**Kick-off memo: knee surgery robot**

We are to develop a navigation robot for cruciate ligament surgery. A robot arm holds a drill guide on the planned line, a camera follows the bones, and the surgeon plans on screens beside the table. The buyer is a theatre-equipment integrator, who fits each system to one hospital with its own table, C-arm and arthroscopy tower. We plan 60 systems a year. This is a premium product: accuracy and hygiene come before cost, but 60 sets a year will not carry expensive tooling.

**Use**
- Both tunnels are drilled from one parking place, at a table 870 mm high.
- The wrist reaches at least 700 mm from the arm's base axis.
- Payload is 5 kg at a tool face to ISO 9409-1-50-4-M6.
- The guide takes a 2 mm wire, then an 8 mm drill. Its line stays within 1 mm at the bone.
- Bone markers mount on the hospital's 4 mm pins.
- The camera can look over the staff from 1.65 m or higher.

**Safety and hygiene**
- Whatever touches the patient floats electrically (type BF).
- Reusable pieces in the wound area bear steam at 134 °C. The rest is draped or wiped with disinfectant.
- Everything on wheels withstands a 150 N push at 1.5 m height, and covers a 250 N push, as IEC 60601-1 asks.
- The arm moves only while the surgeon allows it. A mains failure must not let the guide sag.

**Site**
- It rolls through a doorway 900 mm wide and 2000 mm high. All of it together weighs under 450 kg.
- Supply is 230 V through IEC 60320 C14 inlets, 600 W in all. The C-arm's scan arrives on RJ45.
- The integrator's technicians exchange the arm whole on site, and reach the drive electronics without taking the arm apart.

Processes and suppliers are open.

**Design reasoning**

### What the brief asks of the arm

Two loads matter: 5 kg at the tool face with the arm stretched level, and a person leaning on the equipment. Drill thrust runs along the guide into the bone, so the arm mainly carries weight.

The 1 mm is the hard figure. I measure the tool itself with the camera, so sag in the arm can be corrected. What goes unseen is play after the tool's markers, and between a bone and its markers.

### Choices that set the layout

| Question | Taken | Rejected, and why |
|---|---|---|
| Carts | Arm cart and separate workstation | One cart: the arm stands between camera and knee, and hands on the screens shake the guide |
| Axes | Six | Five can set a drill line, but leave no freedom to swing the arm clear of the leg |
| Reducer | Hollow strain wave, 101:1 | Planetary with 3 arcmin of backlash: 0.00087 × 943 mm = 0.8 mm at the tool face |
| Tool markers | Twelve flashing diodes all round | A few reflective spheres on one side are lost when the tool rolls |
| Bone markers | Reflective spheres | Diodes would trail leads across the wound |

The upper arm is 425 mm and the forearm 392.3 mm between axes, so the wrist reaches 817 mm. The shoulder axis stands 1064 mm above the floor, about 190 mm over the table.

### Six joints from two sizes

Beyond the wrist 1 axis the tool face adds at most √(94.7² + 82.3²) = 125 mm. The payload's longest lever from the shoulder is therefore 943 mm.

| Axis | Worst holding torque | Rated / peak |
|---|---|---|
| Base | none on a level floor | 108 / 150 Nm |
| Shoulder | 49 N × 0.943 m = 46 Nm, plus about 50 Nm of links | 108 / 150 Nm |
| Elbow | 49 N × 0.518 m = 25 Nm, plus about 16 Nm | 108 / 150 Nm |
| Wrist 1 | 49 N × 0.125 m = 6 Nm, plus about 2 Nm | 11 / 28 Nm |
| Wrist 2 | 49 N × 0.082 m = 4 Nm | 11 / 28 Nm |
| Wrist 3 | 49 N × its offset; 11 Nm allows 0.22 m | 11 / 28 Nm |

The gears set these limits. The large motor gives 1.35 Nm × 101 × 0.8 = 109 Nm, the small one 0.19 × 101 × 0.6 = 11.5 Nm. At 180°/s they turn at 3030 rpm, against 3100 available. The reducer's crossed-roller bearing takes the tilting moment. At 150 Nm the plain Ø86/80 upper tube sees 150,000 / 15,700 = 10 MPa, so stiffness sets its size.

Each joint has a sprung pin that enters a four-spoked star on the motor shaft. It is small and needs little power, but it leaves up to 0.7° of play at the joint. The servos therefore hold the guide, and the brakes only park the arm. A slip clutch under the star softens a stop at speed.

### Wires inside the arm

Loose cables would catch the drape. One 48 V pair and one data pair run from board to board through hollow shafts, inside a nylon-lined tube that keeps them off the spinning rotor. They are held at both sides of each joint, so the twist of ±360° never reaches a plug. Full shoulder power takes 150 Nm × 3.14 rad/s / 0.8 / 48 V = 12.3 A; the supply allows 15 A for two seconds.

### From tool face to bone

The guide comes off for steam. Its ground pilot has 0.01 mm of play in the seat, and a diamond pin 21 mm off centre has another 0.01 mm. That is 0.02 / 21 = 0.95 mrad, or 0.09 mm at the sleeve's tip. The sleeve has 0.03 mm of play over 28 mm of bush, which adds 0.09 mm either way.

The sleeve guides the 2 mm wire, then slides out over it, and the 8 mm drill runs in the same bush. The blade at the guide's end carries eight steel beads that show in the C-arm's scan and tie it to the tool's markers.

The neck between drum and seat is phenolic laminate, closed at its end, so seat, nut and guide float.

### Keeping two carts upright

Four jacks lift the arm cart off its castors for surgery. They stand 242 mm either side of its middle: about 200 kg × 9.81 × 0.242 = 475 Nm, less about 100 Nm for an outstretched arm, against 225 Nm from the push.

The workstation is harder, with screen and camera swung to one side. A steel keel under its chassis adds weight at the lowest place. Its 25 mm plate of 38 kg alone would leave a thin margin, 229 Nm against 225 Nm. A second plate of the same outline, 15 mm thick, is therefore welded under it: with the castors swung inward, 0.17 m off the middle, its 38 × 15 / 25 = 23 kg add 23 × 9.81 × 0.17 = 38 Nm, which makes 267 Nm. A wider base would cost room beside the table.

The camera boom is a parallelogram with a gas spring: 500 N × 32 mm gives 16 Nm, which balances about 4 kg at its end. Friction washers hold each setting.

### Pieces at 60 sets a year

| Pieces | Material | Process and its demands |
|---|---|---|
| Joint housings, elbow | Aluminium A356 | Sand cast round one core; seats bored afterwards |
| Arm tubes, foot, output flanges | Aluminium 6061-T6 | Turned, so all are round |
| Motor shafts | 42CrMo4 | Turned, hardened, ground on the seats |
| Guide seat, bar, bush, sleeve | Stainless 420 | Turned or milled, hardened, ground |
| Guide blade, bone marker frames | PPSU | Milled, with cut threads and no glue |
| Joint caps, collars, console | PA12 | Nylon powder printing, no tool |
| Frames, ballast, keel | Steel S235 | Laser cut or sawn; frames and keel welded |
| Curved covers | ABS V0, 4 mm | Vacuum formed with 1° of draft or more |
| Flat and singly bent covers | ABS V0, 4 mm; cabinet lid 2 mm | Laser cut, bent hot where needed |
| Boom and screen arms | Aluminium 6061-T6 | Milled from block |

Injection moulds for covers this large would not pay back. Motors, reducers, encoders, solenoids, camera, screens, computer, controller, castors and jacks are bought.

### Building and exchanging the arm

Each joint is built as a module. Base and shoulder are joined first and set on the foot; the rest follows outward, and the wires are threaded on the way. The arm is calibrated on the bench and set on the cart's two locating pins.

Its four M8 bolts stay captive in the foot. They have 9 mm of thread in the plate and 11.9 mm of lift under the first joint, so the arm comes off whole. Under each cap lies that joint's drive board.

### Check against the brief

| Target | Verdict |
|---|---|
| Reach 700 mm | Met: 817 mm |
| 5 kg at the ISO face | To be worked out again with the new brakes: so far 96 of 108 Nm at the shoulder, with the load's centre at the face. Wrist 1 reaches its rated 11 Nm when the centre lies about 70 mm further out |
| Both tunnels, 870 mm table | To be tested on specimens |
| 1 mm at the bone | To be tested; guide and sleeve play take about 0.2 mm |
| 2 mm wire, 8 mm drill, 4 mm pins | Met: sleeve bore 2.1 mm, bush 8.03 mm, pin clamp 4.1 mm |
| Camera at 1.65 m | Met: 1.84 m |
| Doorway | Met: arm cart 756 mm over swung castor pedals, 1.55 m high at the elbow with the upper arm upright; workstation under 0.8 m wide with the screen turned in, 1.77 m high with the boom lowered and folded in |
| Under 450 kg | Estimated at 373 to 423 kg; to be weighed with the new brakes |
| 150 N at 1.5 m | To be tested: the workstation is estimated at 267 Nm against 225 Nm |
| Covers, 250 N | To be tested: side panels should give 6 mm at most, the cabinet's front corner about 12 mm |
| 230 V, C14, RJ45 | Met: a 230 V C14 inlet on each cart, an RJ45 scan socket on the workstation |
| 600 W | Not shown: the bought units are rated 750 + 250 + 40 = 1040 W, and 15 A at 48 V is 720 W for two seconds. The controller must cap the draw, or smaller units be chosen; to be measured with the new brakes |
| Type BF | Insulation designed in; to be tested |
| Steam at 134 °C | Metals and PPSU suit it; to be tested. The reflective spheres must be bought steam-proof, or sterile for single use |
| Draping and wiping | To be tested; bands, gaskets and a collar seal shed fluid |
| Surgeon's permission | Missed until the new brakes are in: when the stop switch cuts the 48 V, the outstretched tool face can drop up to about 19 mm, the guide 26 mm. Two-channel pedal to the safety board; the stop is to be tested |
| Mains failure | Missed if it outlasts the backup supply, which keeps the servos on: the tool then drops by the same brake play. Running time to be tested |
| Service on site | Met: four M8 bolts under the collar, two plugs at the controller and two cable ties free the arm; three or four screws open each cap |
| Cost | Not costed |

Weak spots, all still open; their changes are not in the model yet, which still has pin and star in every joint:
- If the 48 V itself fails, up to 0.7° of brake play at shoulder, elbow and wrist 1 lets the outstretched tool face drop up to about 19 mm and the guide 26 mm, plus clutch slip. The stop switch cuts the 48 V too, so before release both joint sizes must get spring-applied friction brakes without play in place of pin and star, and the room under the caps, the shoulder's 96 Nm and the 600 W must be worked out again for them.
- Joint limits are in software only. The safety board must watch them too, or hard stops be added.
- The guide's seat stays on the arm and is not steamed, so the drape must seal there. A sterile adapter has to be designed for it, and its play added to the guide's.

design.py (build123d, millimetres) builds the pieces and their assembly, and ends with product, the parts list, where each made piece names the folder of its shop programs. Its other words: bodies: what moves as one, the first standing still; joins: how the copies of a body hold; joints: a tree, each at 0 in the pose drawn; stops: copies that meet at the end of a range; loops: pins that close a linkage; couples: gears, screws, belts and cables; springs: their two ends; order: each copy with the way it comes from, and how far; show: about six seconds of the product at work; beside: lies by the product; yearly: how many are made in a year; spec: the ratings, loads, sizes and flows of such a product; drives: what moves each axis; tools: tool points with their payload; harnesses: wires and cables with their ends, holds and runs, cut to length. Part 1 of 5:

FILE: design.py
"""Knee surgery robot: a six-axis arm on its cart, a workstation with camera boom, and two bone trackers."""

from collections import defaultdict
from dataclasses import dataclass
from functools import cache
from math import asin, atan, cos, degrees, hypot, radians, sin, tan

from build123d import *


# ---------------------------------------------------------------- standards
PITCH = {2.5: 0.45, 3: 0.5, 4: 0.7, 5: 0.8, 6: 1, 8: 1.25, 10: 1.5, 12: 1.75, 18: 1.5}
CLEARANCE = {2.5: 2.9, 3: 3.4, 4: 4.5, 5: 5.5, 6: 6.6, 8: 9, 10: 11, 12: 13.5}
CAP_HEAD = {2.5: (4.5, 2), 3: (5.5, 2.5), 4: (7, 3), 5: (8.5, 4), 6: (10, 5), 8: (13, 6), 10: (16, 8)}  # ISO 4762: head, key
BUTTON_HEAD = {3: (5.7, 1.65, 2), 4: (7.6, 2.2, 2.5), 5: (9.5, 2.75, 3), 6: (10.5, 3.3, 4), 8: (14, 4.4, 5)}  # ISO 7380: head, height, key
SUNK_HEAD = 6.72  # ISO 10642 M3
WASHER_M8 = (16, 8.4, 1.6)  # ISO 7089
POINT = 0.3  # a 118 degree drill's point, in diameters
SLIP, LOCATE, PRESS, BOND = 0.06, 0.01, 0.03, 0.06  # play of a pilot and of an H6/h5 seat, interference of a press fit, gap of a glued seat
LEAD_IN = 0.5


# ---------------------------------------------------------------- arm
@dataclass(frozen=True)
class Module:
    """One size of joint. z runs from the rim of the link that it drives (0) to the cap; the branch points along x."""

    name: str
    barrel: float  # housing, outside
    wall: float
    branch: float  # branch, outside
    socket: float  # bore that takes the next spigot
    rise: float  # height of the branch's axis
    reach: float  # axis to the branch's rim
    rim: float  # middle of the slanted rim under the cap
    slant: float
    top: float  # crown of the cap
    crown: float
    ring_screws: int
    posts: tuple  # angles of the cap screws
    post_r: float
    gear: float  # strain-wave unit: outer ring
    spline: float  # its output ring
    gear_bore: float
    gear_at: float
    gear_ring: float  # thickness of the outer ring
    bulkhead: float
    gear_circle: float
    spline_circle: float
    gear_thread: float
    gear_screws: int
    spline_screws: int
    bearing: tuple  # name, bore, outside, width
    seal: tuple  # outside, width
    stator: float
    rotor: float
    stack: float  # length of the motor
    shaft_bore: float
    tube: tuple  # cable tube: outside, bore
    circlip: tuple  # DIN 471: groove, thickness
    spoke: float  # brake star's spoke at its root
    pin_r: float  # brake pin from the axis
    pin_angle: float
    disc: float  # code disc
    plugs: tuple  # x, y and angle of J1 to J6 on the drive board

    bulkhead_top = property(lambda s: s.bulkhead + 2 * s.gear_thread)
    stator_at = property(lambda s: s.bulkhead_top + 2)
    shield_at = property(lambda s: s.stator_at + s.stack + 3)
    deck = property(lambda s: s.shield_at + SHIELD)
    front_bearing = property(lambda s: s.gear_at + GEAR_PILOT - s.bearing[3])
    rear_bearing = property(lambda s: s.shield_at - SHIELD_PILOT)
    bearing_seat = property(lambda s: s.bearing[2] + LOCATE)  # H6: the outer rings slide in
    journal = property(lambda s: s.bearing[1] + 0.01)  # k5
    tail = property(lambda s: s.bearing[1] - 0.04)  # the rear bearing passes over it to its journal
    abutment = property(lambda s: s.bearing[1] + 2.5)
    cam_seat = property(lambda s: s.abutment + PRESS)
    clutch = property(lambda s: s.bearing[1] + 8)
    bearing_lip = property(lambda s: s.bearing[2] - 3)
    sleeve = property(lambda s: s.stator + 2 * s.wall)
    rotor_seat = property(lambda s: s.bearing[1] + 5)
    groove = property(lambda s: (s.deck + CIRCLIP_AT - 0.1, s.deck + CIRCLIP_AT + s.circlip[1]))
    tube_seat = property(lambda s: s.tube[0] - 0.5)
    bush = property(lambda s: (s.tube[0] + 1.5, s.tube[1] - 1))  # tube bush: outside, bore
    scallop = property(lambda s: 0.78 * s.post_r)  # the board's edge at the wires' way
    grip_at = property(lambda s: s.scallop - 3)
    board_at = property(lambda s: s.deck + LOW_POST)
    board_r = property(lambda s: s.post_r + 4)
    cap_seat = property(lambda s: s.board_at + BOARD + HIGH_POST)


LARGE = Module("Large", barrel=120, wall=4, branch=116, socket=106, rise=65.3, reach=70.5, rim=113.5, slant=12, top=138, crown=4, ring_screws=10,
               posts=(50, 130, 230, 310), post_r=49, gear=110, spline=85, gear_bore=64, gear_at=6, gear_ring=22, bulkhead=40, gear_circle=102,
               spline_circle=77, gear_thread=4, gear_screws=12, spline_screws=16, bearing=("6805", 25, 37, 7), seal=(40, 5), stator=76, rotor=44, stack=30,
               shaft_bore=19, tube=(17, 14), circlip=(23.9, 1.2), spoke=7, pin_r=34, pin_angle=180, disc=48,
               plugs=((0, 28, 0), (26, 13, 90), (-19, -4, 90), (28, -3, 90), (0, -32, 0), (-15, 12, 90)))
SMALL = Module("Small", barrel=75, wall=3.5, branch=72, socket=66, rise=47.2, reach=47.5, rim=81, slant=8, top=104.5, crown=3, ring_screws=6,
               posts=(60, 180, 300), post_r=28.5, gear=70, spline=50, gear_bore=36, gear_at=4, gear_ring=14, bulkhead=27.5, gear_circle=64,
               spline_circle=44, gear_thread=3, gear_screws=8, spline_screws=8, bearing=("6802", 15, 24, 5), seal=(26, 4), stator=50, rotor=30, stack=15,
               shaft_bore=12, tube=(11, 9), circlip=(14.3, 1), spoke=6, pin_r=22, pin_angle=120, disc=29,
               plugs=((-15, 1, 90), (12, 10, 90), (-11, -7.5, 0), (13.5, -3, 90), (0.5, -12.5, 0), (-23, 9, 90)))

UPPER_ARM, FOREARM, ELBOW_OFFSET, FLANGE_OFFSET = 425, 392.3, 56, 82.3
RATIO = 101
POSE = (62.8, 141.2, 74.3, 220.2, -56.6, 0)  # J1 to J6: each housing's branch against the link at its output
SPIGOT, SOCKET_DEPTH, RING_SCREW_AT, RING_WALL = 9, 9.5, 4.5, 6
RING_PIN, RING_PIN_SUNK, PIN_SLOT = 3, 3.5, (6.5, 3.1)
BAND, BAND_WALL, BAND_STRETCH, JOINT_GAP, FLANGE_FLOOR = 8, 1.25, 1.5, 3, -3
GEAR_PILOT, SHIELD, SHIELD_PILOT, END_FLOAT, LOW_POST, HIGH_POST, BOARD = 4, 4.5, 1.5, 1, 20, 15, 1.6
BRAKE_PAD, STAR_AT, STAR, STAR_SPOKES, SPOKE_TIP, WAVE, THRUST_WASHER = 4, 5, 2, 4, 2, 2, 1  # above the end shield
CIRCLIP_AT = STAR_AT + STAR + WAVE + THRUST_WASHER
SHAFT_END, ENCODER_TOP, MAGNET, BUSH_COLLAR, TIE_HOLE, LINER_PROUD = 14, 17.5, 2.5, 4, 2.2, 0.5
GRIP_PEG, GRIP_PEG_Y, GRIP_REACH, GRIP_HIGH, GRIP_WAYS = 2.2, 3, 9, 3, ((2, 1.8), (-2, 1.4))  # ways: y and bore for the 48 V pair and the bus
PIN, PIN_PLAY, PIN_FLOOR, PIN_SPRING, PIN_STROKE, SOLENOID_AT, SOLENOID_EAR = 8, 0.05, -3.5, 6.5, 2.5, 12, (2.5, 10)
PIN_COIL, PIN_WIRE, PIN_SPRING_FREE = 5.5, 0.35, 12.5
LEAD_SLOT, LEAD_DEPTH, LEAD_ANGLE = 8.5, 10, -25  # way out for the motor's leads
CAP_WALL, CAP_PROUD, CAP_EDGE, GASKET, GASKET_FITTED = 3, 1.5, 8, 2, 1.35
FOOT, FOOT_FLANGE, FOOT_HIGH, FOOT_CIRCLE = 149, 7, 23.9, 132
UPPER_TUBE, UPPER_BORE, FORE_TUBE, FORE_BORE, COLLAR, FLARE = 86, 80, 75, 70, 7, 14
ELBOW_REACH, ELBOW_NECK, ELBOW_SOCKET, ELBOW_WALL, ELBOW_SCREWS, ADAPTER_LIP, ADAPTER_SEAT = 72, 92, 84, 6.6, 8, 2, 24
TOOL_FACE = FLANGE_OFFSET - SMALL.rise
TOOL_CIRCLE, TOOL_RECESS, TOOL_RIM = 50, 31.5, 63  # ISO 9409-1-50-4-M6
TOOL_FLOOR, TOOL_BOARD, TOOL_BOARD_SCREWS, TOOL_SOCKET_AT, TOOL_SOCKET_ANGLE = 22, 44, 18.5, 15.5, 90
TOOL_SOCKET_PITCH = 1  # M8x1, IEC 61076-2-104

# ---------------------------------------------------------------- tool, along z from the flange face
DRUM, DRUM_FROM, DRUM_TO, NECK, NECK_TO, NUT, NUT_TO, NUT_THREAD = 85, -24, 24, 65, 100, 66, 123, 56
GOLD_RING, GOLD_SEAT, LAMPS, FACET, FACET_AT, DRUM_SLOT, DRUM_SLOT_AT = 4, 78, 6, 56, 67, (26, 5), -5
# Twelve infrared diodes flash one at a time, so the camera knows each by its turn. Any three neighbours make a face:
# they stand 42 mm or more apart, and their spacings differ by 4.5 mm or more.
DRUM_MARKERS, NECK_MARKERS, NECK_SLOTS = (12, 17) * 3, (59, 88) * 3, ((65, 92), (46, 82)) * 3
MARKER, MARKER_DEEP, MARKER_LEAD, GROMMET, GROMMET_AT, NUT_SEAM = 6, 4, 3, 5, 13, 112
DRUM_WEB, DRUM_CUP, NECK_CIRCLE, NUT_PITCH, TRACKER_BOARD = 9.5, 62, 71.5, 1.5, 38
NECK_MOUTH, NECK_BORE, NECK_BULKHEAD = (54, 35), 32, 4
TRACKER_PLUGS = [(0, -3.3), (10.4, 3.3), (7, 10), (-7, 10), (-10.4, -3.3), (-7, -10), (7, -10),
                 (3.5, 3.3), (0, 10), (-10.4, 3.3), (-3.5, 3.3), (0, -10), (10.4, -3.3)]  # the supply, then the markers
SEAT_FROM, SEAT_SPIGOT, SEAT_CIRCLE, PILOT, BAR_FLANGE, KEY, KEY_R, KEY_COLLAR = 96, 53, 40, 24, 52, 4, 21, (5, 3)
BAR_FOOT, BAR_TO, BAR_THICK, BAR_NECK, BAR_WIDE, BAR_LAP = 110, 232, 12, 18, 30, 24
BLADE_WIDE, BLADE_STRAIGHT, BLADE_R, BLADE_TURN, DIVOT_AT = 32, 58, 80, 42, 152
# Steel beads in the blade: edge, way along the blade, and offset from its middle. No two gaps in the rows are alike
BEAD, BEAD_PLUG, BEADS = 3, 4, ((1, 36, 2), (1, 50, -2), (1, 66, 2), (1, 92, -2), (-1, 42, -2), (-1, 54, 2), (-1, 76, -2), (-1, 94, 2))
SLEEVE_AT, SLEEVE, SLEEVE_LONG, SLEEVE_NOSE, SLEEVE_PLAY, GUIDE_BUSH, BUSH_HEAD, BUSH_LONG = 212, 8, 100, 10, 0.03, 12, 4, 24
SLEEVE_BACK, TUNNEL_POSES = 55, ((7.5, -0.5, 9, 8.5, -12, -28.5), (-13, -19, 42.5, 11.5, 56.5, -37.5))  # the sleeve drawn back; J1 to J6 at the two tunnels

# ---------------------------------------------------------------- arm cart, about J1
WHEEL, CASTOR_HIGH, CASTOR_TRAIL = 125, 150, 38
SKIN, DRAFT, SEAM, BLOCK, BAR = 4, 1, 1, 25, 20  # covers' wall, their draft and gap, glued blocks, cross bars
SEAM_R = 12  # where the seams of the silver covers turn a corner
CART_FRONT, CART_NOSE, CART_HALF, CART_CORNER = -112, 160, 215, 28
CART_BACK, CART_TAIL = 660, 710
CART_SKIRT, CART_KICK, CART_SEAM, CART_SHOULDER = 250, 355, 830, 815
SHOULDER_R, SHOULDER_TURN, CROWN_R, DECK_TOP = 230, 25, 135, 990
CART_PLAN = [(-165, 135), (-275, 222), (-255, 300), (790, 300), (810, 222), (750, 135)]  # skirt, left half
CART_CASTORS = [(-200, -252, -20), (-200, 252, 0), (735, -252, 0), (735, 252, 0)]  # x, y, swivel
CART_PLATE, MOUNT, MOUNT_PLATE, MOUNT_HALF = 15, 975, 20, 86
POST, POST_X, POST_Y, SHELF_AT, SHELF = 40, (-43, 160, 610), 60, 530, 5
CART_FLOOR = CASTOR_HIGH + CART_PLATE
DECK_PLATE_TOP = DECK_TOP - SKIN - BLOCK
DECK_BLOCKS = [(x, y) for x in (240, 490) for y in (-24, 24)]
PANEL_BARS = [(190, 813), (640, 813), (640, 275), (190, 275), (190, 355)]  # x, z; the panels are screwed to the first three
# A frame of tube laps the seams of each side panel from behind, and ribs stiffen its field: 250 N pushes an upright edge in 1.6 mm and no place more than 6
LEDGE, LEDGE_GAP, SILL_GAP, SILL_AT, LEDGE_TOP = (40, 20, 2), 1.5, 5, 341, 838
RIB, RIB_AT, RIB_HEIGHTS = (420, 30, 10), 415, (270, 380, 490, 600, 710)
FRONT_BARS, BAR_HALF, BAR_HOLES = (310, 450, 770), 157, (148.5, 70)
TAB_SCREW = (-37, 300)
VENT, VENT_PITCH, VENTS, TAIL_VENTS, STATION_VENTS = (8, 80), 16, 15, (480, 770), (400, 950)
LIGHT_AT, LIGHT = (232, 317), (335, 28)
STOP_AT, CONSOLE_AT, CONSOLE, CONSOLE_SCREWS = 400, 580, (150, 200, 40), [(-45, -24), (-45, 24)]
RAIL, RAIL_BORE, RAIL_BEND, RAIL_END, RAIL_FLAT = 32, 28, 80, 20, 12
CART_RAIL_AT, CART_RAIL_HALF, CART_RAIL_LONG, CART_RAIL_TILT = (440, 855), 240, 420, 20
RAIL_LUG, CART_STAY_BOLT, STATION_STAY_BOLT, STATION_STAY_X = 5, 8, 6, -268  # a second bolt each side keeps a rail from turning
BALLAST, BALLAST_AT, BALLAST_BOLTS = (310, 400, 20), 350, [(-120, -60), (120, -60), (0, -170)]
THIN_BALLAST = 10  # under the cart's ballast plate
BACKUP, BACKUP_AT, TRANSFORMER_AT, CONTROLLER, CONTROLLER_AT = (240, 160, 150), 98, (0, -75), (350, 300, 160), 390
JACKS = [(x, y) for x in (-42, 577) for y in (-242, 242)]  # as far out as the castors' swing allows
JACK_BOLTS, JACK_HIGH, JACK_LOW, JACK_LIFT, JACK_PUSH, UNIT_SCREWS = 40, 70, 100, 30, 10, (200, 60)
KEYPAD, KEYPAD_AT, KEYPAD_PLUG, CART_POWER_AT, STATION_POWER_AT = (110, 160, 1.5), 585, -25, (150, 625), (110, 280)
INLET_AT, STATION_INLET_AT, INLET_EARS, PEDAL_SOCKET_AT, SCAN_SOCKET_AT = (-120, 400), (-65, 280), 20, (40, 400), (72, 335)
CART_LINK_AT, STATION_LINK_AT, CART_EARTH, STATION_EARTH = (-10, 400), (65, 280), (660, -15), (235, -65)

# ---------------------------------------------------------------- workstation, x toward its column
STATION = Pos(-2460, 1083, 0) * Rot(0, 0, 25.6)
STATION_PLAN, STATION_SKIRT, STATION_PLATE = (690, 490, 50), (128, 191), 12
STATION_FLOOR = CASTOR_HIGH + STATION_PLATE
STATION_CASTORS = [(280, -212, -50), (280, 212, 10), (-290, -212, -125), (-290, 212, 150)]
CABINET_FRONT, CABINET_NOSE, CABINET_HALF, CABINET_TOP, CABINET_EDGE, CABINET_KICK, NOSE_R = -285, -152, 165, 680, 30, 285, 125
COLUMN_FRONT, COLUMN_SEAM, COLUMN_BACK, COLUMN_FOOT, COLUMN_KNEE, COLUMN_TOP, COLUMN_LEAN = 122, 236, 267, 462, 900, 1092, 36
LID, LID_AT, LID_NOTCH, LID_NOTCHES = (220, 250), -15, (36, 12), 140
TREAD, TREAD_AT, BUFFER, BUFFER_AT = (370, 52, 1.5), (-60, 200), (72, 44, 26), (268, -195)
SCOOP, SCOOP_X, SCOOP_DROP, SCOOP_DEEP, CABLE_RING, CABLE_RING_Y = 42, 207, 12, 10, (72, 42, 6), -146
HANGER, HANGER_WIRE, HANGER_R, HANGER_SUNK, HANGER_AT = (18, 50), 3, 4.5, 10, (55, 148)
STATION_BARS, UPRIGHT, UPRIGHT_Y, UPRIGHT_TOP, STATION_SHELF = (250, 430, 560, 760), 30, 110, 1000, 350
STATION_SHELF_HALF, CABINET_RIB, RIB_LAP, RIB_CROWN, RIB_ARCH, CABINET_SILL_AT = 134, 15, 7, 50, 120, (-35, 230)  # sill: x and z of the cabinet's two level ribs
STATION_BAR_X = COLUMN_FRONT + SKIN + BLOCK + BAR / 2
UPRIGHT_X = STATION_BAR_X + BAR / 2 + UPRIGHT / 2
LEG_X, FRONT_SCREWS, LUGS = CABINET_FRONT + SKIN + UPRIGHT / 2, (235, 325), (330, 677, 860)
STATION_BALLAST_AT, COMPUTER, COMPUTER_AT, SWITCH, SWITCH_AT = -40, (280, 170, 90), (-70, -48), (230, 90, 35), (-70, 88)
TRAY, TRAY_ARM_Y, TRAY_SCREWS, STATION_RAIL_HALF, STATION_RAIL_LONG = (500, 330, 20), UPRIGHT_Y, (-230, 60), 187, 580
STATION_RAIL_AT = 840
TRAY_AT = STATION_RAIL_AT - BAR / 2
TRAY_X = COLUMN_FRONT - SEAM - TRAY[0] / 2
PAD, PAD_X, WELL, WELL_X, STAND_X, STAND_SCREWS = (240, 300, 3), -240, (120, 270, 10), -45, 80, 45
MAST, MAST_BORE, MAST_X, MAST_TOP, MAST_PORTS = 57, 51, 234, 1572, ((400, 180), (1165, -137))  # ports: height, angle
LINK, LINK_WIDE, LINK_HIGH, LINK_WALL, WASHER = 280, 52, 72, 18, 2
SWIVEL, SWIVEL_HEAD, SWIVEL_BORE, SWIVEL_THREAD, SWIVEL_NECK, SWIVEL_SEAT, SWIVEL_BUSH = 22, 28, 10, 18, 15.7, 22, (25, 15)
STOP_PIN, STOP_R, STOP_SUNK, TILT_PIN, TILT_STOP_R, SEAT_BACK = 8, 19, 12, 6, 11.5, 26
CAP_OFFSET, CAP_HIGH, CLAMP_OFFSET, CLAMP_AT, CLAMP_HIGH = 16, 26, 76, 1200, 36
CAP_DEEP, MAST_BOLT, DISC_SPRINGS, KEEL = 60, 8.2, 3, ((300, 460), (660, 150), 25)  # keel: its two bars and thickness
THIN_KEEL = 15  # under the keel plate
BOOM, BOOM_WIDE, TONGUE, KNUCKLE_PIN, HEAD_PIN, PIN_OFFSET, PIN_SPACING, STRUT_AT = 410, 54, 44, 70, 122, 10, 32, 250
YOKE_PIN, YOKE_GRIP, BRACKET_DEEP, CAMERA, CAMERA_SCREWS, CAMERA_SEAM = (62, -48), 36, 28, (590, 105, 105), (76, 24), 66
HANDLE_PIN, HANDLE_PIN_OFFSET, HANDLE_PIN_SUNK = 6, 9.5, 7
BOOM_POSE = (39, -136, 22, 41, 20)  # swivel, elbow, rise, pan, tilt
BOOM_SWING, SCREEN_SWING, PAN_SWING = (90, 145), (40, 45), 60  # each way from straight
BOOM_RISE, TILT_SWING, GRIP_SCREWS = (0, 40), (-30, 40), 106
DRAPE_KNOB_AT, HEAD_HOLES_AT, HEAD_SEAM = (180, 8), (35, 120), 44
SCREEN_POSE, SCREEN, SCREEN_RISE, SCREEN_BACK = (-137, 0, 38), (640, 372, 46), 46, 40
PANEL_SCREEN, PANEL_TILT = (330, 210, 32), 24

# ---------------------------------------------------------------- at the table
TABLE = Pos(-1790, -410, 0) * Rot(0, 0, 34.4)
TABLE_TOP, KNEE = (2800, 510, 868), (1310, 90)
PEDAL = TABLE * Pos(1480, 330) * Rot(0, 0, 180)
FEMUR_TRACKER, TIBIA_TRACKER = Pos(-723, 423, 1021) * Rot(0, 0, 15), Pos(-863, 337, 1003) * Rot(0, 0, 15)
BONE_PIN, BONE_PIN_LONG, BONE_PIN_GAP, TIBIA_LEAN, ROD, ROD_R, STEM, STEM_SLOPE = 4, 125, 12, 20, 5, 8, 66, 30
ROD_LEGS = ((30, 180 - TIBIA_LEAN), (40, 84), (24, 180 - STEM_SLOPE))  # length, angle
THUMB_SCREW, CONE_SCREW, CONE_POINT, ROD_SEAT, ROD_SEAT_AT = 12, 8, 1.2, 3.4, 4
HUB, HUB_HIGH, JAWS, CLAMP_SCREW, CLAMP_KNOB = 12, 9, 11, 20, 18
ROD_OFFSET, ROD_PLAY, JAW_BACK, JAW_LIP, SLIT, HEEL, STEM_SUNK = 6.5, 0.02, 1.5, 7, 1, (6.8, 3), 1.5  # heel: from the screw, thick
WING, FEMUR_CLAMP, FEMUR_GROOVE, FEMUR_SCREWS, CROSS, CROSS_BOSS = 10, (48, 18, 12), 2, 16, 8, (18, 12)
SPHERE_POST, SPHERE_STUD, STEM_PIN, BONE_PIN_PLAY = 3, 6, 2, 0.03
CROSS_ARMS = [(83, 52), (202, 48), (264, 64), (20, 34)]  # angle from the stem, length
# The spheres of a tracker stand 40 mm or more apart, and its six spacings differ by 3.5 mm or more.
CROSS_SPHERES = [(r * cos(radians(a)), r * sin(radians(a))) for (a, _), r in zip(CROSS_ARMS, (52, 48, 64, 30))]
WING_SPHERES = [(2, 20), (4, 60), (32, 94), (66, 30)]


# ================================================================ features
def outline(points, plane=Plane.XY):
    """A sketch through corners (u, v). A third figure breaks that corner: a chamfer, or a radius if negative."""
    with BuildSketch(plane) as sketch:
        Polygon(*[p[:2] for p in points], align=None)
        for u, v, size in (p for p in points if len(p) == 3):
            corner = sketch.vertices().sort_by_distance((u, v, 0))[0]
            chamfer(corner, size) if size > 0 else fillet(corner, -size)
    return sketch.sketch


def turned(points, mode=Mode.ADD):
    """Revolves a half section of corners (diameter, z) about z."""
    revolve(outline([(p[0] / 2, *p[1:]) for p in points], Plane.XZ), Axis.Z, mode=mode)


def barrel(d, start, end, plane=Plane.XY, mode=Mode.ADD):
    """A cylinder from start to end along the plane's normal, at each current location."""
    add(Solid.make_cylinder(d / 2, end - start, plane.offset(start)), mode=mode)


def bore(d, start, end, plane=Plane.XY):
    barrel(d, start, end, plane, Mode.SUBTRACT)


def slab(long, wide, start, end, r=0, at=(0, 0), plane=Plane.XY, mode=Mode.ADD):
    """A rectangle with corners of radius r, extruded from start to end."""
    with BuildSketch(plane.offset(start)) as sketch:
        with Locations(at):
            RectangleRounded(long, wide, r) if r else Rectangle(long, wide)
    extrude(sketch.sketch, end - start, dir=plane.z_dir, mode=mode)


def pocket(*sizes, **where):
    slab(*sizes, **where, mode=Mode.SUBTRACT)


def oblong(long, wide, start, end, plane):
    """Cuts a slot with round ends along the plane's x axis."""
    with BuildSketch(plane.offset(start)) as sketch:
        SlotOverall(long, wide)
    extrude(sketch.sketch, end - start, dir=plane.z_dir, mode=Mode.SUBTRACT)


def prism(points, start, end, plane=Plane.XY, mode=Mode.ADD):
    extrude(outline(points, plane.offset(start)), end - start, dir=plane.z_dir, mode=mode)


def hexagon(flats, start, end, mode=Mode.ADD):
    r = flats / 2 / cos(radians(30))
    prism([polar(r, a) for a in range(0, 360, 60)], start, end, mode=mode)


def sink(points):
    with BuildPart() as tool:
        turned(points)
    add(tool.part, mode=Mode.SUBTRACT)


def drilled(d, depth):
    """A blind hole with the drill's point, down from each current location."""
    sink([(0, 0), (d, 0), (d, -depth), (0, -depth - POINT * d)])


def tapped(d, depth):
    """A blind thread; its core hole is three pitches deeper."""
    core, end = d - PITCH[d], depth + 3 * PITCH[d]
    sink([(0, 0), (d, 0), (d, -depth), (core, -depth), (core, -end), (0, -end - POINT * core)])


def tight(d):
    """The reamed P7 hole that grips an m6 dowel."""
    return round(d - 0.02, 2)


def polar(r, angle):
    return r * cos(radians(angle)), r * sin(radians(angle))


def radial(d, z, angle):
    """A place on a cylinder, with z pointing outward."""
    return Rot(0, 0, angle) * Pos(d / 2, 0, z) * Rot(0, 90, 0)


def ring(d, z, count, first=0.5):
    return [radial(d, z, (k + first) * 360 / count) for k in range(count)]


def bolt_circle(d, count, z=0):
    return [Pos(*polar(d / 2, (k + 0.5) * 360 / count), z) for k in range(count)]


def corners(long, wide):
    return [(x * long / 2, y * wide / 2) for x in (-1, 1) for y in (-1, 1)]


FLIP = Rot(180, 0, 0)
ALONG_X, ALONG_Y = Rot(0, 90, 0), Rot(-90, 0, 0)
SIDE = Plane.XZ  # sketches in x and z; its normal is -y


def countersunk(deep):
    """For an M3 screw whose head lies 0.2 under the face, down from each current location."""
    sink([(0, 0.3), (SUNK_HEAD + 1, 0.3), (CLEARANCE[3], (3 - SUNK_HEAD) / 2), (CLEARANCE[3], -deep), (0, -deep)])


def socket(rim, outside, inside, count):
    """Bores a link's end for a spigot, with countersunk radial screws. rim: z points out of the link.
    The slot for the spigot's pin is open at the rim, so the joint parts as soon as its screws are out."""
    wall = (outside - inside) / 2
    with Locations(rim):
        sink([(0, 0), (inside + 2 * LEAD_IN, 0), (inside, -LEAD_IN), (inside, -SOCKET_DEPTH), (0, -SOCKET_DEPTH)])
    with Locations(*[rim * p for p in ring(outside, -RING_SCREW_AT, count)]):
        countersunk(wall + 0.5)
    pocket(2 * PIN_SLOT[0], PIN_SLOT[1], -wall - 0.5, 0.3, plane=Plane(rim * radial(outside, 0, 0)))


def spigot_holes(rim, d, count):
    """The radial M3 threads of a spigot that stands in the socket at rim, and the blind hole on whose floor its pin stops."""
    with Locations(*[rim * p for p in ring(d, -RING_SCREW_AT, count)]):
        bore(3, -RING_WALL - 0.5, 0)
    with Locations(rim * radial(d, -RING_SCREW_AT, 0)):
        drilled(tight(RING_PIN), RING_PIN_SUNK)


# ================================================================ joint modules
def branch_rim(s):
    return Pos(s.reach, 0, s.rise) * ALONG_X


def cap_rim(s):
    return Pos(0, 0, s.rim) * Rot(0, -s.slant, 0)


def post_places(s, z):
    return [Pos(*polar(s.post_r, a), z) for a in s.posts]


def brake_place(s):
    return Rot(0, 0, s.pin_angle) * Pos(s.pin_r, 0, s.deck)


def solenoid_ears(z=0):
    return [Pos(SOLENOID_EAR[0], side * SOLENOID_EAR[1], z) for side in (-1, 1)]


def housing_skin(s, stock=0):
    """The outside of a T housing; stock lengthens its three ends."""
    with BuildPart() as skin:
        with Locations(Rot(0, 0, 180)):
            barrel(s.barrel, JOINT_GAP - stock, s.top + stock)
        with Locations(branch_rim(s)):
            barrel(s.branch, -s.reach, stock)
        fillet([e for e in skin.edges() if e.geom_type not in (GeomType.CIRCLE, GeomType.LINE)], 2)
        split(bisect_by=Plane(cap_rim(s)).offset(stock), keep=Keep.BOTTOM)
    return skin.part


def housing_room(s, stock=0, prints=1):
    """The cored inside: gear pocket, motor sleeve, the way for wires round the sleeve, and the branch."""
    with BuildPart() as metal:
        for angle in s.posts:
            slab(s.barrel / 2, 8, s.bulkhead_top, s.shield_at + stock, at=(s.barrel / 4, 0), plane=Plane(Rot(0, 0, angle)))
        with Locations(Rot(0, 0, 180)):
            barrel(s.barrel - 2 * s.wall, 0, s.top, mode=Mode.INTERSECT)
            barrel(s.barrel, 0, s.bulkhead_top)
            barrel(s.sleeve, s.bulkhead_top, s.shield_at + stock)
    with BuildPart() as room:
        with Locations(Rot(0, 0, 180)):
            barrel(s.barrel - 2 * s.wall, s.bulkhead_top, s.top + prints)
        with Locations(branch_rim(s)):
            barrel(s.socket - 3, -s.reach, prints)
        add(metal.part, mode=Mode.SUBTRACT)
        barrel(s.gear + SLIP - 2 * stock, -prints, s.bulkhead - stock)
        barrel(s.rotor_seat + 3 - 2 * stock, s.bulkhead - stock, s.stator_at + stock)
        barrel(s.stator - 4 - 2 * stock, s.bulkhead_top, s.stator_at + stock)
        barrel(s.stator + BOND - 2 * stock, s.stator_at + stock, s.deck + stock)
    return room.part


def housing(s):
    with BuildPart() as piece:
        add(housing_skin(s))
        add(housing_room(s), mode=Mode.SUBTRACT)
        bore(s.seal[0], s.bulkhead, s.bulkhead + s.seal[1])
        with Locations(*bolt_circle(s.gear_circle, s.gear_screws, s.bulkhead)):
            bore(s.gear_thread, 0, 2 * s.gear_thread + 3 * PITCH[s.gear_thread])
        with Locations(*post_places(s, s.shield_at)):
            tapped(3, 7)
        pocket(s.wall + 2 * LEAD_SLOT, LEAD_SLOT, s.shield_at - LEAD_DEPTH, s.shield_at, at=(s.stator / 2 - 4, 0), plane=Plane(Rot(0, 0, LEAD_ANGLE)))
        socket(branch_rim(s), s.branch, s.socket, s.ring_screws)
    return piece.part


def output_flange(s):
    """Bolts to the gear's output ring, carries the front bearing and cable tube, and plugs into the next link."""
    spigot, hollow, pilot, nose = s.socket - SLIP, s.socket - 2 * RING_WALL, s.gear_bore - LOCATE, s.gear_at + GEAR_PILOT
    seat, race = s.tube_seat, s.bearing_seat
    with BuildPart() as piece:
        turned([(seat, FLANGE_FLOOR), (hollow, FLANGE_FLOOR), (hollow, -SPIGOT), (spigot, -SPIGOT, LEAD_IN), (spigot, 0), (s.socket + 3, 0, 0.3), (s.socket + 3, 2.5),
                (s.spline, 2.5), (s.spline, s.gear_at), (pilot, s.gear_at), (pilot, nose, LEAD_IN), (race, nose, LEAD_IN), (race, s.front_bearing),
                (s.bearing_lip, s.front_bearing), (s.bearing_lip, s.front_bearing - 1), (seat, s.front_bearing - 1)])
        with Locations(*bolt_circle(s.spline_circle, s.spline_screws)):
            bore(CLEARANCE[s.gear_thread], FLANGE_FLOOR, s.gear_at)
        spigot_holes(Pos(), s.socket, s.ring_screws)
    return piece.part


def cable_tube(s):
    """Pressed into the output flange; its far end carries the magnet ring and runs in the tube bush. It keeps the wires off the motor shaft."""
    (d, inside), shoulder, magnet, end = s.tube, s.front_bearing - 1, s.deck + ENCODER_TOP - MAGNET, s.board_at + 1
    seat, journal = s.tube_seat + PRESS, s.tube_seat - BOND
    with BuildPart() as piece:
        turned([(inside, FLANGE_FLOOR, -0.4), (seat, FLANGE_FLOOR, 0.3), (seat, shoulder), (d, shoulder), (d, magnet), (journal, magnet), (journal, end, 0.3), (inside, end, 0.2)])
    return piece.part


def tube_liner(s):
    """Nylon, bonded into the cable tube: the twisting wires touch no metal."""
    with BuildPart() as piece:
        barrel(s.tube[1] - 0.1, FLANGE_FLOOR - LINER_PROUD, s.board_at + 1)
        bore(s.bush[1], FLANGE_FLOOR - LINER_PROUD, s.board_at + 1)
    return piece.part


def tie_holes(s):
    return [Pos(side * TIE_HOLE, s.bush[0] / 2 + 1, BOARD + BUSH_COLLAR / 2) * ALONG_Y for side in (-1, 1)]


def tube_bush(s):
    """Bonded into the drive board: centres the magnet ring to its sensor, and keeps the wires, tied to its collar, off the tube's mouth."""
    (seat, inside), top = s.bush, BOARD + BUSH_COLLAR
    with BuildPart() as piece:
        turned([(s.tube_seat, -2, 0.3), (seat, -2, 0.3), (seat, BOARD), (seat + 1.5, BOARD), (seat + 1.5, top, -0.8), (inside, top, -0.8), (inside, BOARD, 0.3), (s.tube_seat, BOARD)])
        with Locations(*tie_holes(s)):
            bore(TIE_HOLE, -seat - 2, 0)
    return piece.part


def make_wire_grip():
    """Riveted to the drive board, over its edge. The two pairs are pressed in through its slits, so that no twist or pull reaches their plugs."""
    with BuildPart() as piece:
        slab(GRIP_REACH + 5, 2 * GRIP_PEG_Y + 4, 0, GRIP_HIGH, 1.5, at=(GRIP_REACH / 2, 0))
        with Locations((0, -GRIP_PEG_Y), (0, GRIP_PEG_Y)):
            bore(GRIP_PEG, 0, GRIP_HIGH)
        for y, d in GRIP_WAYS:
            with Locations((GRIP_REACH, y)):
                bore(d, 0, GRIP_HIGH)
            pocket(3, 0.6, 0, GRIP_HIGH, at=(GRIP_REACH + 1.5, y))
    return piece.part


def make_wire_bung():
    """Closes on the two pairs as it is pressed into the last tube's liner, and holds them for the tool board."""
    with BuildPart() as piece:
        barrel(SMALL.bush[1] + 0.3, 0, GRIP_HIGH)
        for y, _ in GRIP_WAYS:
            with Locations((0, y)):
                bore(GRIP_WAYS[1][1], 0, GRIP_HIGH)
            pocket(0.6, 4, 0, GRIP_HIGH, at=(0, 2 * y))
    return piece.part


def motor_shaft(s):
    journal, cam, seat, tail, (low, high) = s.journal, s.cam_seat, s.rotor_seat, s.tail, s.groove
    nose, collar, back, end = s.gear_at + GEAR_PILOT, s.stator_at + s.stack, s.rear_bearing + s.bearing[3], s.deck + SHAFT_END
    with BuildPart() as piece:
        turned([(s.shaft_bore, s.front_bearing), (journal, s.front_bearing, LEAD_IN), (journal, nose), (cam, nose, 0.2), (cam, s.bulkhead - 8), (seat, s.bulkhead - 8, LEAD_IN),
                (seat, collar), (seat + 3, collar), (seat + 3, collar + 1), (s.abutment, collar + 1), (s.abutment, s.rear_bearing), (journal, s.rear_bearing),
                (journal, back), (tail, back), (tail, low), (s.circlip[0], low), (s.circlip[0], high), (tail, high), (tail, end, 0.3), (s.shaft_bore, end)])
    return piece.part


def wire_way(s, edge, start, end):
    """The scallop on the branch side through which the wires pass."""
    with Locations((edge + s.post_r * 0.6, 0)):
        bore(s.post_r * 1.2, start, end)


def end_shield(s):
    """The rear bearing slides in its seat; a wave spring under the lip presses the shaft against the front one.
    The pad carries the solenoid and guides the brake pin to within 1 mm of the star."""
    race, lip, rim, pilot = s.bearing_seat, s.rear_bearing + s.bearing[3] + END_FLOAT, 2 * s.board_r, s.stator + BOND - 4 * LOCATE
    hub, reach, top = s.bearing[2] / 2 + 3, s.pin_r + PIN / 2 + 3, s.deck + BRAKE_PAD
    with BuildPart() as piece:
        with BuildSketch(Plane(Rot(0, 0, s.pin_angle)).offset(s.deck)) as pad:
            Circle(hub)
            Rectangle(reach, 2 * hub, align=(Align.MIN, Align.CENTER))
            fillet(pad.vertices().group_by(Axis.X)[-1], 5)
        extrude(amount=BRAKE_PAD)
        turned([(0, s.rear_bearing), (pilot, s.rear_bearing, 0.3), (pilot, s.shield_at), (rim, s.shield_at), (rim, s.deck), (0, s.deck)])
        sink([(0, s.rear_bearing), (race + 2 * LEAD_IN, s.rear_bearing), (race, s.rear_bearing + LEAD_IN), (race, lip), (s.bearing_lip, lip), (s.bearing_lip, lip + 1.5),
              (s.clutch + 2, lip + 1.5), (s.clutch + 2, top), (0, top)])
        wire_way(s, s.stator / 2 + 1.5, s.shield_at, s.deck)
        with Locations(*post_places(s, s.deck)):
            bore(CLEARANCE[3], -SHIELD, 0)
        with Locations(brake_place(s)):
            bore(PIN, PIN_FLOOR + 0.5, BRAKE_PAD)
            bore(PIN - 0.2, PIN_FLOOR, BRAKE_PAD)
            bore(2, -SHIELD - SHIELD_PILOT, PIN_FLOOR)  # vent
            with Locations(*solenoid_ears()):
                bore(2.5, -SHIELD - SHIELD_PILOT, BRAKE_PAD)
    return piece.part


def friction_ring(s):
    """The brake star slips on this ring when the pin stops it."""
    inside, start, end = s.tail + BOND, s.rear_bearing + s.bearing[3], s.deck + STAR_AT
    with BuildPart() as piece:
        turned([(inside, start, 0.3), (s.abutment + 0.5, start), (s.abutment + 0.5, end - 2), (s.clutch, end - 2), (s.clutch, end), (inside, end)])
    return piece.part


def brake_star(s):
    """Its tapered spokes are springs. Caught at 180 degrees a second (3030 rpm), a spoke takes up the star's own 0.19 J with 0.9 kN
    and 1250 MPa (small: 0.05 J, 0.85 kN, 850 MPa), in steel that yields at 1550; the clutch then slips and stops rotor and arm."""
    hub, tip = s.bearing[1] / 2 + 4.5, s.pin_r - 1.5
    with BuildPart() as piece:
        with BuildSketch() as star:
            Circle(hub)
            with PolarLocations(0, STAR_SPOKES, 45):
                Polygon((hub - 2, -s.spoke / 2), (tip, -SPOKE_TIP / 2), (tip, SPOKE_TIP / 2), (hub - 2, s.spoke / 2), align=None)
            fillet([v for v in star.vertices() if abs(Vector(v).length - hub) < 0.01 and abs(v.Y) > 0.01], 3)
            Circle(s.bearing[1] / 2 + 0.15, mode=Mode.SUBTRACT)
        extrude(amount=STAR)
    return piece.part


def make_brake_pin():
    """Lies under the star while the solenoid pushes; without power the spring inside it lifts it between the spokes.
    The star's blow at full speed bends it with 90 MPa and presses it on its guide with 160 MPa."""
    body, hollow, low, top, seat = PIN - PIN_PLAY, PIN_COIL + 0.5, PIN_FLOOR + 0.3, STAR_AT + STAR - PIN_STROKE, PIN_FLOOR + PIN_SPRING
    with BuildPart() as piece:
        turned([(0, seat), (hollow, seat), (hollow, low), (body, low, 0.4), (body, top, 0.2), (2 - BOND, top), (2 - BOND, SOLENOID_AT + 3, 0.3), (0, SOLENOID_AT + 3)])
    return piece.part


def tube(outside, inside, long):
    with BuildPart() as piece:
        barrel(outside, 0, long)
        bore(inside, 0, long)
    return piece.part


def make_brake_spring():
    """0.65 N with the pin raised and 1.1 N with it down; at 100 C the solenoid gives 1.8 and 1.7 N there."""
    return tube(PIN_COIL, PIN_COIL - 2 * PIN_WIRE, PIN_SPRING)


def drive_board(s):
    with BuildPart() as piece:
        barrel(2 * s.board_r, 0, BOARD)
        bore(s.bush[0] + 0.2, 0, BOARD)
        wire_way(s, s.scallop, 0, BOARD)
        with Locations((s.grip_at, -GRIP_PEG_Y), (s.grip_at, GRIP_PEG_Y)):
            bore(GRIP_PEG, 0, BOARD)
        pocket(s.board_r, 15, 0, BOARD, 7, at=(s.pin_r - 7.5 + s.board_r / 2, 0), plane=Plane(Rot(0, 0, s.pin_angle)))
        with Locations(*post_places(s, 0)):
            bore(3.2, 0, BOARD)
    return piece.part


def dome(d, bottom, top, crown, edge):
    with BuildPart() as body:
        with BuildSketch(Plane.XZ) as half:
            with BuildLine():
                Polyline((0, top), (0, bottom), (d / 2, bottom), (d / 2, top - crown))
                TangentArc((0, top), (d / 2, top - crown), tangent=(1, 0))
            make_face()
            fillet(half.vertices().sort_by_distance((d / 2, top, 0))[0], edge)
        revolve(axis=Axis.Z)
    return body.part


def cap(s):
    outside = dome(s.barrel + 2 * CAP_PROUD, s.rise, s.top, s.crown, CAP_EDGE)
    with BuildPart() as room:
        add(dome(s.barrel + 2 * (CAP_PROUD - CAP_WALL), s.rise - 1, s.top - CAP_WALL, s.crown, CAP_EDGE - CAP_WALL))
        with Locations(*post_places(s, s.cap_seat)):
            bore(10, -1.5, 20)
    with BuildPart() as piece:
        add(outside)
        add(room.part, mode=Mode.SUBTRACT)
        split(bisect_by=Plane(cap_rim(s)).offset(GASKET_FITTED), keep=Keep.TOP)
        with Locations(*post_places(s, s.cap_seat)):
            bore(6.8, -1.5, 0)  # pilots on the standoff
            bore(CLEARANCE[3], 0, CAP_WALL)
            bore(6.6, CAP_WALL, 20)
    return piece.part


def gasket(s):
    stretch = 1 / cos(radians(s.slant))
    with BuildPart() as piece:
        with BuildSketch():
            Ellipse(s.barrel / 2 * stretch, s.barrel / 2)
            Ellipse((s.barrel / 2 - 3) * stretch, s.barrel / 2 - 3, mode=Mode.SUBTRACT)
        extrude(amount=GASKET)
    return piece.part


def slide_ring(s):
    """Floats between the housing and the next link, flush with the band, and covers their gap."""
    outside = s.branch + 2 * BAND_WALL
    with BuildPart() as piece:
        turned([(s.socket + 3.3, 0), (outside, 0), (outside, JOINT_GAP - 0.3), (s.socket + 3.3, JOINT_GAP - 0.3, 0.3)])
    return piece.part


def band(d):
    """Stretched over a ring of radial screws."""
    return tube(d + 2 * BAND_WALL, d - BAND_STRETCH, BAND)


def make_large_housing(): return housing(LARGE)
def make_small_housing(): return housing(SMALL)
def make_large_output_flange(): return output_flange(LARGE)
def make_small_output_flange(): return output_flange(SMALL)
def make_large_cable_tube(): return cable_tube(LARGE)
def make_small_cable_tube(): return cable_tube(SMALL)
def make_large_tube_liner(): return tube_liner(LARGE)
def make_small_tube_liner(): return tube_liner(SMALL)
def make_large_tube_bush(): return tube_bush(LARGE)
def make_small_tube_bush(): return tube_bush(SMALL)
def make_large_motor_shaft(): return motor_shaft(LARGE)
def make_small_motor_shaft(): return motor_shaft(SMALL)
def make_large_end_shield(): return end_shield(LARGE)
def make_small_end_shield(): return end_shield(SMALL)
def make_large_friction_ring(): return friction_ring(LARGE)
def make_small_friction_ring(): return friction_ring(SMALL)
def make_large_brake_star(): return brake_star(LARGE)
def make_small_brake_star(): return brake_star(SMALL)
def make_large_drive_board(): return drive_board(LARGE)
def make_small_drive_board(): return drive_board(SMALL)
def make_large_cap(): return cap(LARGE)
def make_small_cap(): return cap(SMALL)
def make_large_gasket(): return gasket(LARGE)
def make_small_gasket(): return gasket(SMALL)
def make_large_slide_ring(): return slide_ring(LARGE)
def make_small_slide_ring(): return slide_ring(SMALL)
def make_large_band(): return band(LARGE.branch)
def make_small_band(): return band(SMALL.branch)
def make_elbow_band(): return band(ELBOW_NECK)


# ---------------------------------------------------------------- bought parts of a module
def flexspline(s):
    """Hat-shaped flexspline with the outer ring of the crossed roller bearing."""
    cup, mouth = s.gear_bore - 0.4, s.gear_at + GEAR_PILOT + 1
    with BuildPart() as piece:
        turned([(cup - 1, mouth), (cup, mouth), (cup, s.bulkhead - 2), (s.spline + 0.1, s.bulkhead - 2), (s.spline + 0.1, s.bulkhead - 5), (s.spline + 6.1, s.bulkhead - 8),
                (s.spline + 0.1, s.bulkhead - 11), (s.spline + 0.1, s.bulkhead - s.gear_ring), (s.gear, s.bulkhead - s.gear_ring), (s.gear, s.bulkhead, LEAD_IN), (cup - 1, s.bulkhead)])
        with Locations(*bolt_circle(s.gear_circle, s.gear_screws, s.bulkhead)):
            bore(CLEARANCE[s.gear_thread], -s.gear_ring, 0)
    return piece.part


def circular_spline(s):
    """Rigid ring with the inner ring and rollers of the crossed roller bearing."""
    with BuildPart() as piece:
        turned([(s.gear_bore, s.gear_at, LEAD_IN), (s.spline, s.gear_at), (s.spline, s.bulkhead - 11), (s.spline + 6, s.bulkhead - 8), (s.spline, s.bulkhead - 5),
                (s.spline, s.bulkhead - 3), (s.gear_bore, s.bulkhead - 3)])
        with Locations(*bolt_circle(s.spline_circle, s.spline_screws, s.gear_at)):
            bore(s.gear_thread, 0, 9)
    return piece.part


def wave_generator(s):
    inside, start, end = s.abutment, s.gear_at + GEAR_PILOT + 1, s.bulkhead - 8
    with BuildPart() as piece:
        turned([(inside, start), (s.gear_bore - 1.6, start), (s.gear_bore - 1.6, start + s.gear / 12), (inside + 6, start + s.gear / 12), (inside + 6, end), (inside, end, 0.3)])
    return piece.part


def stator(s): return tube(s.stator, s.rotor + 1, s.stack)
def rotor(s): return tube(s.rotor, s.rotor_seat + BOND, s.stack)
def shaft_seal(s): return tube(s.seal[0], s.rotor_seat, s.seal[1])
def clutch_spring(s): return tube(s.clutch, s.bearing[1] + 0.5, WAVE)
def thrust_washer(s): return tube(35 if s is LARGE else 21, s.bearing[1] + 0.05, THRUST_WASHER)
def preload_spring(s): return tube(s.bearing[2] - 0.4, s.bearing[2] - 4.5, END_FLOAT)
def magnet_ring(s): return tube(s.tube[0] + 8, s.tube_seat, MAGNET)


def circlip(s):
    groove, thick = s.circlip
    with BuildPart() as piece:
        with Locations((-0.65 * thick, 0)):
            barrel(groove + 3.5 * thick, 0, thick)
        slab(4, 9, 0, thick, 1.5, at=(groove / 2 + 1.6, 0))
        bore(groove, 0, thick)
        pocket(groove, 2, 0, thick, at=(groove / 2, 0))
    return piece.part


def bearing_ring(s, outer):
    _, inside, outside, wide = s.bearing
    race = (outside - inside) * 0.32
    with BuildPart() as piece:
        if outer:
            turned([(inside + race + 0.4, 0), (outside, 0, 0.3), (outside, wide, 0.3), (inside + race + 0.4, wide)])  # with balls and shields
        else:
            turned([(inside, 0, 0.3), (inside + race, 0), (inside + race, wide), (inside, wide, 0.3)])
    return piece.part


def code_disc(s):
    """Its hub stands on the shaft's end face and carries no load."""
    start, inside, lip, cup = SHAFT_END - 2.5, s.tail + BOND / 2, s.shaft_bore + 0.5, s.tube[0] + 9.5
    with BuildPart() as piece:
        turned([(inside, start, 0.3), (s.clutch, start), (s.clutch, ENCODER_TOP - 1), (s.disc, ENCODER_TOP - 1), (s.disc, ENCODER_TOP), (cup, ENCODER_TOP),
                (cup, SHAFT_END + 0.5), (lip, SHAFT_END + 0.5), (lip, SHAFT_END), (inside, SHAFT_END)])
    return piece.part

def solenoid():
    with BuildPart() as piece:
        barrel(13, SOLENOID_AT, SOLENOID_AT + 20)
        slab(5.5, 2 * SOLENOID_EAR[1] + 5.5, SOLENOID_AT, SOLENOID_AT + 2.5, 2.5, at=(SOLENOID_EAR[0], 0))
        bore(6.1, SOLENOID_AT, SOLENOID_AT + 14 + PIN_STROKE)
        bore(3.1, SOLENOID_AT, SOLENOID_AT + 20)
        with Locations(*solenoid_ears(SOLENOID_AT)):
            bore(CLEARANCE[2.5], 0, 2.5)
    return piece.part


def solenoid_plunger():
    """Its button frees the brake by hand."""
    with BuildPart() as piece:
        with Locations((0, 0, SOLENOID_AT)):
            barrel(6, -1, 14)
            barrel(3, 14, 20)
            barrel(6, 20, 21.5)
            bore(2, -1, 3)
    return piece.part


# ================================================================ links
def make_foot():
    """Four M8 on a 132 circle and two 8 mm pins, one of them a diamond pin. The bolts stay in the foot: each has 9 mm of thread
    in the steel plate and 11.9 mm of room under the first joint, so the arm comes off the cart whole."""
    with BuildPart() as piece:
        turned([(80, 0), (FOOT, 0, LEAD_IN), (FOOT, FOOT_FLANGE, 1), (LARGE.branch, FOOT_FLANGE, -1), (LARGE.branch, FOOT_HIGH), (LARGE.socket - 6, FOOT_HIGH),
                (LARGE.socket - 6, FOOT_FLANGE), (80, FOOT_FLANGE)])
        socket(Pos(0, 0, FOOT_HIGH), LARGE.branch, LARGE.socket, LARGE.ring_screws)
        with Locations(*bolt_circle(FOOT_CIRCLE, 4)):
            bore(8.5, 0, FOOT_FLANGE)
        with PolarLocations(FOOT_CIRCLE / 2, 2):
            bore(8.03, 0, FOOT_FLANGE)
    return piece.part


def flared_end(collar, spigot, d, inside):
    """Half section of a tube's end, from the bore round the spigot to the plain tube; the collar's face is at z = 0."""
    hollow = spigot - 2 * RING_WALL
    return [(inside, COLLAR + (hollow - inside) / 2), (hollow, COLLAR), (hollow, -SPIGOT), (spigot - SLIP, -SPIGOT, LEAD_IN), (spigot - SLIP, 0), (collar, 0),
            (collar, COLLAR, -3), (d, COLLAR + FLARE, -12)]


UPPER_TUBE_LONG = UPPER_ARM - 2 * LARGE.reach
FORE_TUBE_LONG = FOREARM - ELBOW_REACH - SMALL.reach - ADAPTER_LIP
UPPER_RIMS = (Pos(), Pos(0, 0, UPPER_TUBE_LONG) * FLIP)
ELBOW_RIM = Pos(ELBOW_REACH, 0, -ELBOW_OFFSET) * ALONG_X


def make_upper_tube():
    end = flared_end(LARGE.branch, LARGE.socket, UPPER_TUBE, UPPER_BORE)
    with BuildPart() as piece:
        turned(end + [(d, UPPER_TUBE_LONG - z, *rest) for d, z, *rest in end[::-1]])
        for rim in UPPER_RIMS:
            spigot_holes(rim, LARGE.socket, LARGE.ring_screws)
    return piece.part


def make_forearm_tube():
    seat = FORE_TUBE_LONG - ADAPTER_SEAT - 1
    with BuildPart() as piece:
        turned(flared_end(ELBOW_NECK, ELBOW_SOCKET, FORE_TUBE, FORE_BORE) + [(FORE_TUBE, FORE_TUBE_LONG), (FORE_BORE + 1, FORE_TUBE_LONG, LEAD_IN), (FORE_BORE + 1, seat), (FORE_BORE, seat)])
        spigot_holes(Pos(), ELBOW_SOCKET, ELBOW_SCREWS)
    return piece.part


def make_wrist_adapter():
    """Bonded into the forearm tube with epoxy, in a fixture that clocks it."""
    hollow, seat, end = SMALL.socket - 2 * RING_WALL, FORE_BORE + 1 - 2 * BOND, ADAPTER_LIP + ADAPTER_SEAT
    with BuildPart() as piece:
        turned([(hollow, -SPIGOT), (SMALL.socket - SLIP, -SPIGOT, LEAD_IN), (SMALL.socket - SLIP, 0), (FORE_TUBE, 0), (FORE_TUBE, ADAPTER_LIP), (seat, ADAPTER_LIP),
                (seat, end, 1), (FORE_BORE - 5, end), (FORE_BORE - 5, 8), (hollow, ADAPTER_LIP)])
        spigot_holes(Pos(), SMALL.socket, SMALL.ring_screws)
    return piece.part


def elbow_body(wall=0, ends=0):
    """The reducing bend from the elbow joint to the forearm: circles that fan out between its throat and its back."""
    big, small, neck = LARGE.branch / 2, ELBOW_NECK / 2, ELBOW_REACH - BAND
    circles = []
    for k in range(9):
        run, drop = 1 - cos(radians(k * 90 / 8)), sin(radians(k * 90 / 8))
        throat = Vector(big + (neck - big) * run, 0, -BAND - (ELBOW_OFFSET - small - BAND) * drop)
        back = Vector(-big + (neck + big) * run ** 1.25, 0, -BAND - (ELBOW_OFFSET + small - BAND) * (1 - (1 - drop) ** 1.25))
        across = throat - back
        circles.append(Plane((throat + back) / 2, x_dir=across, z_dir=across.cross(Vector(0, 1, 0))) * Face(Wire.make_circle(across.length / 2 - wall)))
    with BuildPart() as body:
        loft(circles)
        barrel(LARGE.branch - 2 * wall, -BAND, ends)
        with Locations(ELBOW_RIM * Rot(0, 0, 180)):
            barrel(ELBOW_NECK - 2 * wall, -BAND, ends)
    return body.part


def make_elbow():
    with BuildPart() as piece:
        add(elbow_body())
        add(elbow_body(ELBOW_WALL, 1), mode=Mode.SUBTRACT)
        socket(Pos(), LARGE.branch, LARGE.socket, LARGE.ring_screws)
        socket(ELBOW_RIM, ELBOW_NECK, ELBOW_SOCKET, ELBOW_SCREWS)
    return piece.part


TOOL_SOCKET = radial(SMALL.branch, -TOOL_SOCKET_AT, TOOL_SOCKET_ANGLE)


def make_tool_flange():
    """Its face is ISO 9409-1-50-4-M6."""
    with BuildPart() as piece:
        turned([(0, 6 - TOOL_FACE), (TOOL_RECESS, 6 - TOOL_FACE), (TOOL_RECESS, -TOOL_FACE, LEAD_IN), (TOOL_RIM, -TOOL_FACE, LEAD_IN), (TOOL_RIM, 6.5 - TOOL_FACE),
                (SMALL.barrel, 6.5 - TOOL_FACE, 1), (SMALL.barrel, -BAND - 2), (SMALL.branch, -BAND - 0.5), (SMALL.branch, 0), (SMALL.socket - 4, 0),
                (SMALL.socket - 4, -TOOL_FLOOR), (0, -TOOL_FLOOR)])
        socket(Pos(), SMALL.branch, SMALL.socket, SMALL.ring_screws)
        with Locations(Pos(0, 0, -TOOL_FACE) * FLIP):
            with Locations(*bolt_circle(TOOL_CIRCLE, 4)):
                tapped(6, 8)
            with Locations((TOOL_CIRCLE / 2, 0)):
                drilled(6, 8)
        with Locations((TOOL_BOARD_SCREWS, 0, -TOOL_FLOOR), (-TOOL_BOARD_SCREWS, 0, -TOOL_FLOOR)):
            tapped(2.5, 4.5)
        with Locations(TOOL_SOCKET):
            bore(12, 0, 2)
            bore(8, -6, 0)
    return piece.part


def make_tool_board():
    with BuildPart() as piece:
        slab(TOOL_BOARD, 34, 0, BOARD, 5, at=(0, -3))
        with Locations((TOOL_BOARD_SCREWS, 0), (-TOOL_BOARD_SCREWS, 0)):
            bore(2.7, 0, BOARD)
    return piece.part


# ================================================================ tool
DRUM_FACE = DRUM_TO + GOLD_RING + 1
NECK_FOOT = DRUM_FACE + GOLD_RING + 1
NECK_FLAT = NECK - 4
NECK_PIN = Pos(*polar(NECK_CIRCLE / 2 - 1, 195), DRUM_FACE)  # clocks the neck on the drum
KEY_PLACE = Rot(0, 0, 270) * Pos(KEY_R, 0)
LEAD_ENTRY = radial(DRUM, GROMMET_AT, -TOOL_SOCKET_ANGLE)
BOARD_STUDS = [Pos(side * TRACKER_BOARD / 2, 0, DRUM_WEB) for side in (-1, 1)]


def neck_screws(z):
    return bolt_circle(NECK_CIRCLE, LAMPS, z)


def seat_screws(z):
    return [Pos(*polar(SEAT_CIRCLE / 2, k * 360 / LAMPS), z) for k in range(LAMPS)]


def drum_markers():
    return [radial(DRUM, z, k * 360 / LAMPS) for k, z in enumerate(DRUM_MARKERS)]


def neck_markers():
    return [ring(NECK_FLAT, z, LAMPS)[k] for k, z in enumerate(NECK_MARKERS)]


def make_tracker_drum():
    """A cup for the tracker's board. It sits on the ISO 9409 face and reaches back over the flange; a window leaves the M8 socket free."""
    with BuildPart() as piece:
        turned([(SMALL.barrel + 2, DRUM_FROM), (DRUM, DRUM_FROM, 2), (DRUM, DRUM_TO), (GOLD_SEAT - BOND, DRUM_TO), (GOLD_SEAT - BOND, DRUM_FACE, 0.3), (DRUM_CUP, DRUM_FACE, LEAD_IN),
                (DRUM_CUP, DRUM_WEB), (TOOL_RECESS, DRUM_WEB), (TOOL_RECESS, 0), (TOOL_RIM + SLIP, 0), (TOOL_RIM + SLIP, -5, LEAD_IN), (SMALL.barrel + 2, -5)])
        with Locations(*bolt_circle(TOOL_CIRCLE, 4)):
            bore(CLEARANCE[6], 0, DRUM_WEB)
        with Locations(*neck_screws(DRUM_FACE)):
            tapped(3, 9)
        with Locations(*BOARD_STUDS):
            tapped(2.5, 4.5)
        with Locations((TOOL_CIRCLE / 2, 0)):
            bore(tight(6), 0, DRUM_WEB)
        pocket(22, 14, -6, 1, 4, at=(-2, 0), plane=Plane(radial(DRUM, DRUM_FROM + 5, -TOOL_SOCKET_ANGLE)))
        with Locations(*drum_markers()):
            drilled(MARKER, MARKER_DEEP)
            bore(MARKER_LEAD, (DRUM_CUP - DRUM) / 2 - 1, 0)
        with Locations(LEAD_ENTRY):
            bore(GROMMET, (DRUM_CUP - DRUM) / 2 - 1, 0)
        with Locations(NECK_PIN):
            drilled(tight(RING_PIN), RING_PIN_SUNK)
        for slot in ring(DRUM, DRUM_SLOT_AT, LAMPS):
            pocket(*DRUM_SLOT, -1.5, 0, 2.4, plane=Plane(slot))
    return piece.part


def make_tracker_board():
    with BuildPart() as piece:
        with BuildSketch():
            Circle(TRACKER_BOARD / 2)
            SlotCenterToCenter(TRACKER_BOARD, 9)
        extrude(amount=BOARD)
        with Locations((-TRACKER_BOARD / 2, 0), (TRACKER_BOARD / 2, 0)):
            bore(2.7, 0, BOARD)
    return piece.part
